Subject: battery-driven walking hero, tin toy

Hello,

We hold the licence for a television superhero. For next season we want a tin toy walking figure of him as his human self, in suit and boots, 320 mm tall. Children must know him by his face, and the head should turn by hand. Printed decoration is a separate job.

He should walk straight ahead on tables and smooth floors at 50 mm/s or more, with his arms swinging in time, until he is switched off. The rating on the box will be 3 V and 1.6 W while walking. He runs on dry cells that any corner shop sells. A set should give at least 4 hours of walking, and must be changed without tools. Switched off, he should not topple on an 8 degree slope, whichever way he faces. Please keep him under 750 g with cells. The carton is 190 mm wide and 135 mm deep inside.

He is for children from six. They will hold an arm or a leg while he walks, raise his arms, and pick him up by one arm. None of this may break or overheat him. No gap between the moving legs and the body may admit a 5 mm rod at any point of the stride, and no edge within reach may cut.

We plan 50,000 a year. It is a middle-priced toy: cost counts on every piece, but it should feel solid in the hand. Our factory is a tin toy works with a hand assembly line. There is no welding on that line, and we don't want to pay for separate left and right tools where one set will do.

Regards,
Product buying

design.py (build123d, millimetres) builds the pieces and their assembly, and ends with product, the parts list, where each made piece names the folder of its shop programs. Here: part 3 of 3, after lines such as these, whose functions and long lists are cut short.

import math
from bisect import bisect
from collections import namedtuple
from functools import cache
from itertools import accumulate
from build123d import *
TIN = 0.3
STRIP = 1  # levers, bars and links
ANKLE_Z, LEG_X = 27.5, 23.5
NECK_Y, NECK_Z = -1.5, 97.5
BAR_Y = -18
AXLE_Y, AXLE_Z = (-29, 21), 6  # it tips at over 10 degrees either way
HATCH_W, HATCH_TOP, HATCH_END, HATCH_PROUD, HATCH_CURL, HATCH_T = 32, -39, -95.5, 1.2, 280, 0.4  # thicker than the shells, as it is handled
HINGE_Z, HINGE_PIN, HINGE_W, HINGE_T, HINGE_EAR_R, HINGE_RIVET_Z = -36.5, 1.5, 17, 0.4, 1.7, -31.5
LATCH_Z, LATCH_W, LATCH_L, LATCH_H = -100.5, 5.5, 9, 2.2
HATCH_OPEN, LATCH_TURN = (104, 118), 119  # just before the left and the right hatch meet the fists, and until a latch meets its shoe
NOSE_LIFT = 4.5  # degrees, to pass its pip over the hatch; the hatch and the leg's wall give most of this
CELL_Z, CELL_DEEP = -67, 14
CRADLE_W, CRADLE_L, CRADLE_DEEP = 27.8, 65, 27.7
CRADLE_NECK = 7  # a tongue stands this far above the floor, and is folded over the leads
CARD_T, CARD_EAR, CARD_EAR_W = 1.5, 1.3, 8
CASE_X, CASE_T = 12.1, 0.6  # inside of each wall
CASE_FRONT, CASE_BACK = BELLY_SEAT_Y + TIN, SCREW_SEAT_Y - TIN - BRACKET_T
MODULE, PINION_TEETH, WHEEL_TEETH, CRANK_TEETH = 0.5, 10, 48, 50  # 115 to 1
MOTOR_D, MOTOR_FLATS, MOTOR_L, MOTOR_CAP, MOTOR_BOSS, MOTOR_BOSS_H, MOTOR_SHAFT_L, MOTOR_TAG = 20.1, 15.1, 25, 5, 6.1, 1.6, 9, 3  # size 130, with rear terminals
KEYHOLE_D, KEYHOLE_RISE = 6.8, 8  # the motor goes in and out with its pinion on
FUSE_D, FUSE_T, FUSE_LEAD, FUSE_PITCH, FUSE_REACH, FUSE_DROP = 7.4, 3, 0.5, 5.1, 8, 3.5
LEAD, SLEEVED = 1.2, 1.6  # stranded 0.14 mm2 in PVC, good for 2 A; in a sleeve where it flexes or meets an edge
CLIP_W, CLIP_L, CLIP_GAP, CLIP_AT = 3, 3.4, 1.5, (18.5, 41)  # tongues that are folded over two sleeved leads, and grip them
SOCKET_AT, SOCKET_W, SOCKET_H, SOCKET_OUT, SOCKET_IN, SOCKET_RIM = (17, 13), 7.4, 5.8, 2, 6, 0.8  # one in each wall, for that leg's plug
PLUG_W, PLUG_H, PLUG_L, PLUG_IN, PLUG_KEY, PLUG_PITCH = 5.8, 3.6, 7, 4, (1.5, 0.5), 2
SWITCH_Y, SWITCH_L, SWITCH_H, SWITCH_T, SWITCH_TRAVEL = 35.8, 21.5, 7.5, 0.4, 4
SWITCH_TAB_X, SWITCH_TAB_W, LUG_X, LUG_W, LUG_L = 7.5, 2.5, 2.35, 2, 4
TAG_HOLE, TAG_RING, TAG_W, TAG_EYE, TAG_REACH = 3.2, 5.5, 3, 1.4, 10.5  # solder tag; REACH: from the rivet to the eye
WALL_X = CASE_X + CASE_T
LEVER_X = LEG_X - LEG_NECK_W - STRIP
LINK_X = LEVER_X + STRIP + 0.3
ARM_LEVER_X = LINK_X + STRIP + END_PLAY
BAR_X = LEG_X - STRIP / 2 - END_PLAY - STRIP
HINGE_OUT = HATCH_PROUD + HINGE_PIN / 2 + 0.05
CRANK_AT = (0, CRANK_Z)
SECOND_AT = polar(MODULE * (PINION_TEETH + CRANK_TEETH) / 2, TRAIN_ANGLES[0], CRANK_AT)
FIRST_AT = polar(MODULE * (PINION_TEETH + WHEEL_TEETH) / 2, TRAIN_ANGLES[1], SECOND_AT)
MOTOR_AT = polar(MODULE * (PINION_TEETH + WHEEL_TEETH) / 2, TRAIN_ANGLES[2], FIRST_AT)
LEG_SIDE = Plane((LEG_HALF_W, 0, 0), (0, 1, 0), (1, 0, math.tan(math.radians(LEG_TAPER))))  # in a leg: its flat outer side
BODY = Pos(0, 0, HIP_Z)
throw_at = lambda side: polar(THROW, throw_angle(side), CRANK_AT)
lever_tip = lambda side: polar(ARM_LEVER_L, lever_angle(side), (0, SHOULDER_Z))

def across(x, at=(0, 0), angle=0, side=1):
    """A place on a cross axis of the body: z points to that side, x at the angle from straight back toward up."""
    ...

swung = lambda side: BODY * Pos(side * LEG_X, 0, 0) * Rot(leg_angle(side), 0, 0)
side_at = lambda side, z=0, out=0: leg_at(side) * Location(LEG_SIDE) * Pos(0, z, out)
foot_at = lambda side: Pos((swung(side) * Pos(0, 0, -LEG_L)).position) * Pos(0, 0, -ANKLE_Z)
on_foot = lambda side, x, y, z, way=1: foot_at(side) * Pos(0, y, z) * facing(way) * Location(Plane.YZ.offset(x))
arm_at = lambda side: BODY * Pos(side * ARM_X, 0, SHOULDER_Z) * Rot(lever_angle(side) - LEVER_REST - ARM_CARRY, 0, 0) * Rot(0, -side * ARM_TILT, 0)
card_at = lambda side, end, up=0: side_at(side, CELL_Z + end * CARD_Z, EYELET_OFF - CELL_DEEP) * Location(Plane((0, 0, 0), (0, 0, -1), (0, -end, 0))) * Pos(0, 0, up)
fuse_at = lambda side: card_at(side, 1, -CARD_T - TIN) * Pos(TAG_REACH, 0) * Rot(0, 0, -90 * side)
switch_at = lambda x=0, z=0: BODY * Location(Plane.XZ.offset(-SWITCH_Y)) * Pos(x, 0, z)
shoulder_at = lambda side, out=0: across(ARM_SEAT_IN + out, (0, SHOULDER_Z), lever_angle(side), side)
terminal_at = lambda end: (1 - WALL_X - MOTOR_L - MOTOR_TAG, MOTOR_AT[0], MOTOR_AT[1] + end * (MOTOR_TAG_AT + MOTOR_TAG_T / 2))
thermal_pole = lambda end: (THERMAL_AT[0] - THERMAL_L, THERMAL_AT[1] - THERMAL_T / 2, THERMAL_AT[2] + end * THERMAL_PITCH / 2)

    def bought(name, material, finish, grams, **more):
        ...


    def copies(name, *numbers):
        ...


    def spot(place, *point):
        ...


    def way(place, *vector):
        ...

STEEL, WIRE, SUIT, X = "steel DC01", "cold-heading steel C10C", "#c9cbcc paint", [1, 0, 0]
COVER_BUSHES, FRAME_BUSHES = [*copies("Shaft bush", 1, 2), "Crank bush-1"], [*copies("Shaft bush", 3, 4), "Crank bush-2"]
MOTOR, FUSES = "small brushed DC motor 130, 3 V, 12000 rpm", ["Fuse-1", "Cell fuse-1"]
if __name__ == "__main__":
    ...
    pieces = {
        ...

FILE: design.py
        "Cell eyelet": bought("tubular rivet 3 x 0.5 x 4, DIN 7340, brass, grips 2", "brass", "brass", 0.16, set=True),
        "Cell tag": bought("solder tag M3, straight", "brass, tinned", "tinned", 0.105),
    }
    bodies = {
        "torso": ["Chest shell-1"],
        "head": ["Head-1"],
        "rotor": ["Motor shaft-1", "Pinion-1"],
        "first shaft": ["Countershaft-1", "Gear wheel-1", "Pinion-2"],
        "second shaft": ["Countershaft-2", "Gear wheel-2", "Pinion-3"],
        "crank": ["Crank shaft-1", "Crank wheel-1", *copies("Crank", 1, 2), *copies("Crank pin", 1, 2), *copies("E-clip", 1, 2)],
        "slider": ["Switch knob-1"],
    }
    joins = [
        ["Gear frame-1", "Gear cover-1", "stake"], ["Gear frame-1", "Chest shell-1", "stake"], ["Gear cover-1", "Chest shell-1", "stake"],
        ["Back shell-1", "Chest shell-1", "stake"], ["Motor strap-1", "Gear frame-1", "stake"], ["Switch frame-1", "Gear frame-1", "stake"],
        *[[rivet, part, "stake"] for rivet in copies("Bracket rivet", 1, 2) for part in ("Screw bracket-1", "Gear frame-1")],
        ["Fuse-1", "Cell tag-1", "solder"], ["Cell fuse-1", "Cell tag-3", "solder"], ["Thermal switch-1", "Motor strap-1", "glue"],
        ["Leg socket-1", "Gear cover-1", "snap"], ["Leg socket-2", "Gear frame-1", "snap"],
        ["Pinion-1", "Motor shaft-1", "press"], ["Crank wheel-1", "Crank shaft-1", "press"],
        *[[bush, "Gear cover-1", "stake"] for bush in COVER_BUSHES], *[[bush, "Gear frame-1", "stake"] for bush in FRAME_BUSHES],
    ]
    joints = [
        {"name": "crank", "type": "hinge", "on": "torso", "moves": "crank", "at": spot(across(0, CRANK_AT)), "axis": X},
        {"name": "second shaft", "type": "hinge", "on": "torso", "moves": "second shaft", "at": spot(across(0, SECOND_AT)), "axis": X},
        {"name": "first shaft", "type": "hinge", "on": "torso", "moves": "first shaft", "at": spot(across(0, FIRST_AT)), "axis": X},
        {"name": "motor", "type": "hinge", "on": "torso", "moves": "rotor", "at": spot(across(-WALL_X, MOTOR_AT)), "axis": X},
        {"name": "neck", "type": "hinge", "on": "torso", "moves": "head", "at": spot(BODY, 0, NECK_Y, NECK_Z), "axis": [0, 0, 1]},
        {"name": "switch", "type": "slide", "on": "torso", "moves": "slider", "at": spot(switch_at()), "axis": [-1, 0, 0], "range": [0, SWITCH_TRAVEL], "holds_by": ["Switch knob-1", "Switch frame-1"]},
    ]
    stops = [{"joint": "switch", "at": end, "between": ["Switch knob-1", "Switch frame-1"]} for end in (0, SWITCH_TRAVEL)]
    loops, bends, wheels, limbs, followers = [], [], [], [], []
    for n, s, hand in ((1, 1, "left"), (2, -1, "right")):
        one = lambda *names: [f"{name}-{n}" for name in names]
        two = lambda *names: [f"{name}-{2 * n - k}" for name in names for k in (1, 0)]
        leg, foot, rocker, arm = f"{hand} leg", f"{hand} foot", f"{hand} rocker", f"{hand} arm"
        outer, inner = f"{hand.title()} arm outer-1", f"{hand.title()} arm inner-1"
        bodies |= {
            leg: one("Leg outer", "Leg inner", "Leg lever", "Leg spacer", "Hinge leaf", "Hinge pin", "Rivet", "Latch rivet", "Cell cradle", "Pull tape", "Cell")
            + two("Contact card", "Cell contact", "Cell tag", "Cell eyelet") + [FUSES[n - 1]],
            f"{hand} bar": one("Levelling bar"),
            foot: one("Shoe", "Sole", "Bar post", "Ankle pin") + two("Pawl") + [f"Pin cap-{4 + n}", f"Pivot rivet-{2 + n}", *copies("Rivet", 2 * n + 1, 2 * n + 2)],
            rocker: one("Arm lever", "Pivot rivet", "Arm hub", "Wave washer", "Shim ring"), arm: [outer, inner],
            f"{hand} link": one("Arm link"), f"{hand} hatch": one("Hatch"), f"{hand} latch": one("Latch"),
        }
        joins += [
            [f"Gear wheel-{n}", f"Countershaft-{n}", "press"], [f"Pinion-{n + 1}", f"Countershaft-{n}", "press"],
            ["Crank shaft-1", f"Crank-{n}", "stake"], [*one("Crank pin", "Crank"), "stake"], [*one("E-clip", "Crank pin"), "snap"],
            [f"Pin cap-{n}", "Hip pin-1", "press"], [f"Pin cap-{2 + n}", "Bar pin-1", "press"], [*one("Leg plug", "Leg socket"), "press"],
            [f"Pin cap-{4 + n}", f"Ankle pin-{n}", "press"], [f"Shoulder cap-{n}", "Shoulder rod-1", "press"],
            [outer, inner, "stake"], [*one("Arm hub", "Arm lever"), "stake"], [*one("Arm hub", "Shim ring"), "stake"], [*one("Pivot rivet", "Arm lever"), "stake"],
            [*one("Leg spacer", "Leg lever"), "stake"], [*one("Leg spacer", "Leg inner"), "stake"],
            [*one("Leg outer", "Leg inner"), "stake"], [*one("Leg lever", "Leg inner"), "stake"], [*one("Cell cradle", "Leg outer"), "stake"], [*one("Pull tape", "Cell cradle"), "glue"],
            [*one("Rivet", "Hinge leaf"), "stake"], [*one("Rivet", "Leg outer"), "stake"], [*one("Hinge pin", "Hinge leaf"), "stake"], [*one("Latch rivet", "Leg outer"), "stake"],
            [*one("Shoe", "Sole"), "stake"], [*one("Bar post", "Sole"), "stake"], [f"Pivot rivet-{2 + n}", f"Bar post-{n}", "stake"],
        ]
        joints += [
            {"name": f"{hand} hip", "type": "hinge", "on": "torso", "moves": leg, "at": spot(swung(s)), "axis": X},
            {"name": f"{hand} ankle", "type": "hinge", "on": leg, "moves": foot, "at": spot(foot_at(s), 0, 0, ANKLE_Z), "axis": X},
            {"name": f"{hand} bar", "type": "hinge", "on": "torso", "moves": f"{hand} bar", "at": spot(across(BAR_X, (BAR_Y, 0), 0, s)), "axis": X},
            {"name": f"{hand} shoulder", "type": "hinge", "on": "torso", "moves": rocker, "at": spot(shoulder_at(s)), "axis": X},
            {"name": f"{hand} arm slip", "type": "hinge", "on": rocker, "moves": arm, "at": spot(shoulder_at(s)), "axis": X, "holds_by": [f"Wave washer-{n}", inner]},
            {"name": f"{hand} link", "type": "hinge", "on": "crank", "moves": f"{hand} link", "at": spot(across(LINK_X, throw_at(s), 0, s)), "axis": X},
            {"name": f"{hand} latch", "type": "hinge", "on": leg, "moves": f"{hand} latch", "at": spot(side_at(s, LATCH_Z)), "axis": way(side_at(s), 0, 0, 1),
             "range": [-LATCH_TURN, LATCH_TURN], "holds_by": one("Latch", "Hatch")},
            {"name": f"{hand} hatch", "type": "hinge", "on": leg, "moves": f"{hand} hatch", "at": spot(side_at(s, HINGE_Z, HINGE_OUT)), "axis": way(side_at(s), -1, 0, 0),
             "range": [0, HATCH_OPEN[n - 1]], "after": {f"{hand} latch": 90}, "holds_by": "hand"},
        ]
        limbs.append({"name": f"{hand} nose", "of": f"Latch-{n}", "box": [[-LATCH_W, LATCH_W / 2, 0], [LATCH_W, LATCH_L + 1, LATCH_H + 1]],
                      "at": spot(side_at(s, LATCH_Z), 0, LATCH_W / 2, (HATCH_PROUD + LATCH_H) / 2), "axis": way(side_at(s), 1, 0, 0), "range": [0, NOSE_LIFT]})
        followers.append({"joint": f"{hand} nose", "between": [f"{hand} nose", f"Hatch-{n}"], "toward": -1})
        stops += [{"joint": f"{hand} latch", "at": end, "between": one("Latch", "Shoe")} for end in (-LATCH_TURN, LATCH_TURN)]
        stops.append({"joint": f"{hand} hatch", "at": 0, "between": one("Hatch", "Leg outer")})
        loops += [
            {"between": [leg, "crank"], "type": "slot", "at": spot(across(LEVER_X, throw_at(s), 0, s)), "axis": X, "along": way(swung(s), 0, 0, 1)},
            {"between": [f"{hand} bar", foot], "at": spot(on_foot(s, STRIP, BAR_Y, ANKLE_Z, -s)), "axis": X},
            {"between": [f"{hand} link", rocker], "at": spot(across(ARM_LEVER_X, lever_tip(s), 0, s)), "axis": X},
        ]
        for k, y, end in zip((2 * n - 1, 2 * n), AXLE_Y, ("toe", "heel")):
            name, tyres = f"{hand} {end} axle", copies("Wheel", 2 * k - 1, 2 * k)
            bodies[name] = [f"Axle-{k}", f"Ratchet-{k}", *tyres]
            joins += [[part, f"Axle-{k}", "press"] for part in (f"Ratchet-{k}", *tyres)]
            joins += [[f"Rivet-{k + 2}", part, "stake"] for part in (f"Pawl-{k}", f"Sole-{n}")]
            joins += [[f"Cell eyelet-{k}", f"{part}-{k}", "stake"] for part in ("Cell contact", "Contact card", "Cell tag")]
            joints.append({"name": name, "type": "hinge", "on": foot, "moves": name, "at": spot(on_foot(s, 0, y, AXLE_Z)), "axis": X})  # its pawl lets it turn forward only
            bends.append([f"Pawl-{k}", f"Ratchet-{k}"])
            wheels.append([name, *tyres])

    def put(names, come_from, travel):
        return {"put": [names] if isinstance(names, str) else names, "from": list(come_from), "travel": travel}

    def first(*names):
        return {"put": list(names)}

    def group(name, *steps):
        return {"group": name, "steps": list(steps)}

    LEFT, RIGHT, FRONT, BACK, ABOVE, BELOW = (1, 0, 0), (-1, 0, 0), (0, -1, 0), (0, 1, 0), (0, 0, 1), (0, 0, -1)
    order = [  # the buyer loads the cells last, through the hatches; each leg is wired and tested by itself, and then plugged in
        *[group(f"shaft {n}", first(f"Countershaft-{n}"), put(f"Gear wheel-{n}", RIGHT, 20), put(f"Pinion-{n + 1}", LEFT, 20)) for n in (1, 2)],
        group("crank shaft", first("Crank shaft-1"), put("Crank wheel-1", LEFT, 20)),
        *[group(f"crank {n}", first(f"Crank-{n}"), put(f"Crank pin-{n}", (s, 0, 0), 5)) for n, s in ((1, 1), (2, -1))],
        group("motor", first("Motor-1", "Motor shaft-1"), put("Pinion-1", LEFT, 15)),  # the press bears on the shaft's rear end
        group("cover", first("Gear cover-1"), put(COVER_BUSHES, RIGHT, 5), put("Leg socket-1", LEFT, 10)),
        first("Gear frame-1"), put(FRAME_BUSHES, LEFT, 35), put("Screw bracket-1", BACK, 10), put(copies("Bracket rivet", 1, 2), BACK, 10),
        put(["Switch frame-1", "Switch knob-1"], BACK, 15), put("Leg socket-2", RIGHT, 10),
        {"put": ["@motor"], "path": [[-MOTOR_BOSS_H - 0.2, 0, 0], [0, 0, KEYHOLE_RISE], [-20, 0, 0]]}, put("Motor strap-1", RIGHT, 40), put("Thermal switch-1", FRONT, 20),
        put("@shaft 1", LEFT, 35), put("@shaft 2", LEFT, 35), put("@crank shaft", LEFT, 35), put(["Hip pin-1", "Bar pin-1", "Shoulder rod-1"], LEFT, 100),
        put("@cover", LEFT, 75), put("@crank 1", LEFT, 20), put("@crank 2", RIGHT, 35),
    ]

    for n, s, hand in ((1, 1, "Left"), (2, -1, "Right")):
        one = lambda *names: [f"{name}-{n}" for name in names]
        out, inward, lean = (s, 0, 0), (-s, 0, 0), side_at(s)
        off, on, along = way(lean, 0, 0, 1), way(lean, 0, 0, -1), way(lean, -1, 0, 0)
        pair = (2 * n - 1, 2 * n)
        order += [
            *[group(f"card {k}", first(f"Contact card-{k}"), put(f"Cell contact-{k}", way(lean, 0, -end, 0), 5), put(f"Cell tag-{k}", way(lean, 0, end, 0), 5),
                    put(f"Cell eyelet-{k}", way(lean, 0, -end, 0), 8)) for k, end in zip(pair, (1, -1))],
            group(f"fused card {n}", first(f"@card {pair[0]}"), put(FUSES[n - 1], way(lean, 0, 1, 0), 8)),
            group(f"cradle {n}", first(f"Cell cradle-{n}"), put(f"@fused card {n}", off, 35), put(f"@card {pair[1]}", off, 35), put(one("Pull tape"), off, 35)),
            group(f"outer leg {n}", first(f"Leg outer-{n}"), put(one("Hinge leaf"), on, 25), put(one("Rivet"), off, 8), put(f"@cradle {n}", on, 35), put(one("Cell"), off, 35),
                  put(one("Hatch"), off, 10), put(one("Hinge pin"), along, 45), put(one("Latch"), off, 10), put(one("Latch rivet"), off, 10)),
            group(f"leg {n}", first(f"Leg inner-{n}"), put(one("Leg lever"), inward, 15), put(one("Leg spacer"), out, 15), put(f"@outer leg {n}", out, 35)),
            group(f"bar {n}", first(f"Bar post-{n}"), put(one("Levelling bar"), inward, 8), put(f"Pivot rivet-{2 + n}", inward, 8)),
            *[group(f"axle {k}", first(f"Axle-{k}"), put(f"Ratchet-{k}", LEFT, 20), put(f"Wheel-{2 * k - 1}", LEFT, 8), put(f"Wheel-{2 * k}", RIGHT, 8)) for k in pair],
            group(f"foot {n}", first(f"Sole-{n}"), put(copies("Pawl", *pair), ABOVE, 12), put(copies("Rivet", *[k + 2 for k in pair]), ABOVE, 12),
                  *[put(f"@axle {k}", ABOVE, 15) for k in pair], put(f"@bar {n}", ABOVE, 15), {"put": one("Shoe"), "path": [[0, 0, 35], way(swung(s), 0, 0, 110)]},
                  put(f"@leg {n}", way(swung(s), 0, 0, 1), 125), put(one("Ankle pin"), out, 50), put(f"Pin cap-{4 + n}", inward, 10)),
            put(f"@foot {n}", out, 80), put([f"Pin cap-{n}", f"Pin cap-{2 + n}"], out, 55), put(one("Leg plug"), out, 65),  # hip pin, bar pin and crank pin enter in turn
            group(f"arm lever {n}", first(f"Arm lever-{n}"), put(one("Arm link"), inward, 10), put(one("Pivot rivet"), inward, 8), put(one("Arm hub"), out, 10)),
            group(f"arm {n}", first(f"@arm lever {n}"), put(f"{hand} arm inner-1", out, 15), put(one("Wave washer"), out, 20), put(one("Shim ring"), out, 20),
                  put(f"{hand} arm outer-1", way(arm_at(s), s, 0, 0), 25)),
            put(f"@arm {n}", out, 65), put(one("E-clip"), FRONT, 60), put(one("Shoulder cap"), out, 20),
        ]
    order += [put("Chest shell-1", FRONT, 90), put("Head-1", BACK, 70), put("Back shell-1", BACK, 60), put(copies("Belt screw", 1, 2), BACK, 15)]

    def on_leg(side, *points):
        """x counts outward."""
        return [["left leg" if side > 0 else "right leg", spot(swung(side), side * x, y, z), way(swung(side), side * u, v, w)] for (x, y, z), (u, v, w) in points]

    def on_torso(*points):
        return [["torso", spot(BODY, *p), list(d)] for p, d in points]

    def to_plug(side, k, pole):
        """Under the cradle's tongue, up past the hip pin, where the leg moves least, and in a loose bow to the plug. k: 0 the lower lead, 1 the upper."""
        x, _, z = (Location(LEG_SIDE) * Pos(0, CELL_Z + CRADLE_L / 2 + CRADLE_NECK - (1 - k) * SLEEVED, CLIP_GAP / 2 - CRADLE_DEEP)).position
        y, height = SOCKET_AT[0] + pole * PLUG_PITCH / 2, SOCKET_AT[1]
        return [*on_leg(side, ((x, CLIP_W, z), FRONT), ((x, -CLIP_W, z), FRONT), ((-6, 2 * k - 11, -21), (1, 0, 0.8)), ((3, -4, 2 * k - 13), (0.6, 1, 0.5)), ((7, y - 9, -1), (0.1, 0.5, 1))),
                *on_torso(((side * 29, y - 2, 8), (-0.5 * side, 0.5, 1)), ((side * (WALL_X + SOCKET_OUT - PLUG_IN + PLUG_L), y, height), (-side, 0, 0)))]

    def from_fuse(side):
        start = ["left leg" if side > 0 else "right leg", spot(fuse_at(side), 0.5, FUSE_PITCH, -FUSE_DROP), way(fuse_at(side), -1, 0, 0)]
        return [start, *on_leg(side, ((-5, 11, -30), (-1, 0, 0.5)))]

    def from_tag(side):
        start = ["left leg" if side > 0 else "right leg", spot(card_at(side, -1, -CARD_T - TIN - SLEEVED / 2), TAG_REACH - TAG_EYE, 0, 0), way(swung(side), 0, 1, -0.3)]
        return [start, *on_leg(side, ((0, 13, -101.5), BACK), ((0, 18.5, -95), ABOVE), ((0, 18.5, -38), ABOVE), ((-7, 14, -29.5), (-1, -1, 0.5)))]

    socket_pole = lambda side, pole, d: ((side * (WALL_X - SOCKET_IN), SOCKET_AT[0] + pole * PLUG_PITCH / 2, SOCKET_AT[1]), d)
    lug = lambda side, d: ((side * LUG_X, CASE_BACK - LUG_L + 1, LUG_W / 2), d)
    CLIP_X, (CLIP_Y, CLIP_Z), (TAG_X, TAG_Y, _) = CLIP_GAP / 2 - CASE_X, CLIP_AT, terminal_at(1)
    # k: the first or second lead under the gear frame's tongue; they leave the case over its wall, behind the link.
    to_motor = lambda k: [*[((CLIP_X, CLIP_Y + k * SLEEVED, CLIP_Z + z), ABOVE) for z in (-2, 2)], ((-9.5, 20.5 + 2 * k, 53), ABOVE), ((-14.5, 21.5 + 2 * k, 58), RIGHT),
                          ((-25, 17 + 2 * k, 52 - 2 * k), (-0.6, -1, -0.5)), ((-28 - 2 * k, 2, 49), FRONT)]
    # Supply: one rail, two R14 cells in series, 3 V; 0.3 A walking, 0.9 A stalled (3.2 ohms in all), 1.2 A stalled on alkaline cells.
    # A fuse stands on the upper tag of each cell, ahead of every lead. The left one is sure to trip from 0.8 A, and so also guards the motor; the right one guards its cell.
    # No board, brake or sensor; the slide switch is the stop.
    #   each leg: fuse and lower tag to its plug; red: left socket (+) to the switch; yellow: switch to the motor; blue: motor to the thermal switch, and on to the right socket (-); black: socket to socket.
    cables = [
        {"d": SLEEVED, "finish": "red plastic", "through": from_fuse(1) + to_plug(1, 1, 1)},
        {"d": SLEEVED, "finish": "black plastic", "through": from_tag(1) + to_plug(1, 0, -1)},
        {"d": SLEEVED, "finish": "blue plastic", "through": from_fuse(-1) + to_plug(-1, 1, 1)},
        {"d": SLEEVED, "finish": "black plastic", "through": from_tag(-1) + to_plug(-1, 0, -1)},
        {"d": LEAD, "finish": "black plastic", "through": on_torso(socket_pole(1, -1, RIGHT), socket_pole(-1, -1, RIGHT))},
        {"d": LEAD, "finish": "red plastic", "through": on_torso(socket_pole(1, 1, RIGHT), lug(1, BELOW))},
        {"d": SLEEVED, "finish": "yellow plastic", "through": on_torso(lug(-1, ABOVE), ((-LUG_X, 23, 19), ABOVE), *to_motor(1), ((-37, -7, 50), (-1, -0.8, 0.4)), (terminal_at(-1), ABOVE))},
        {"d": SLEEVED, "finish": "blue plastic", "through": on_torso(socket_pole(-1, 1, LEFT), ((-1.8, CLIP_Y, 19), ABOVE), *to_motor(0), ((-28, -18, 49.5), (0, -1, 0.2)),
                                                                     ((-33, -24.5, 51.5), (-1, -0.1, 0.5)), ((-39, -23.5, 57), ABOVE), (thermal_pole(-1), LEFT))},
        {"d": SLEEVED, "finish": "blue plastic", "through": on_torso((thermal_pole(1), RIGHT), ((-40, -19.5, 68), (0, 1, 0.5)), ((TAG_X, TAG_Y - 1, terminal_at(1)[2]), BACK))},
    ]

    product = {
        "name": "Mirror Man tin walker",
        "yearly": 50000,
        "pieces": pieces,
        "bodies": bodies,
        "joins": joins,
        "joints": joints,
        "stops": stops,
        "loops": loops,
        "couples": [
            {"follows": "second shaft", "drive": "crank", "ratio": -CRANK_TEETH / PINION_TEETH, "between": ["Pinion-3", "Crank wheel-1"]},
            {"follows": "first shaft", "drive": "second shaft", "ratio": -WHEEL_TEETH / PINION_TEETH, "between": ["Pinion-2", "Gear wheel-2"]},
            {"follows": "motor", "drive": "first shaft", "ratio": -WHEEL_TEETH / PINION_TEETH, "between": ["Pinion-1", "Gear wheel-1"]},
        ],
        "bends": bends,
        "limbs": limbs,
        "followers": followers,
        "rolls": {"along": list(FRONT), "wheels": wheels},
        # 0.45 mN m on the current that the fuse holds, and 1.4 mN m stalled, through 115 to 1 at 73 per cent
        "drives": [{"joint": "crank", "by": ["Motor-1", "Motor shaft-1"], "rated": 0.038, "peak": 0.12, "speed": 470}],
        "cables": cables,
        "order": order,
        "show": [{"move": {"switch": SWITCH_TRAVEL}, "seconds": 0.5}, {"move": {"crank": 1800, "roll": 250}, "seconds": 5, "steady": True}, {"move": {"switch": 0}, "seconds": 0.5}],
        "spec": {"size": [None, None, 320], "grams": 494 + 2 * 46, "volts": 3, "watts": 1.6,
                 "work": [{"drive": "crank", "by": "motor", "out": "left hip", "travel": 13, "newtons": 100, "rated": 38}]},
    }
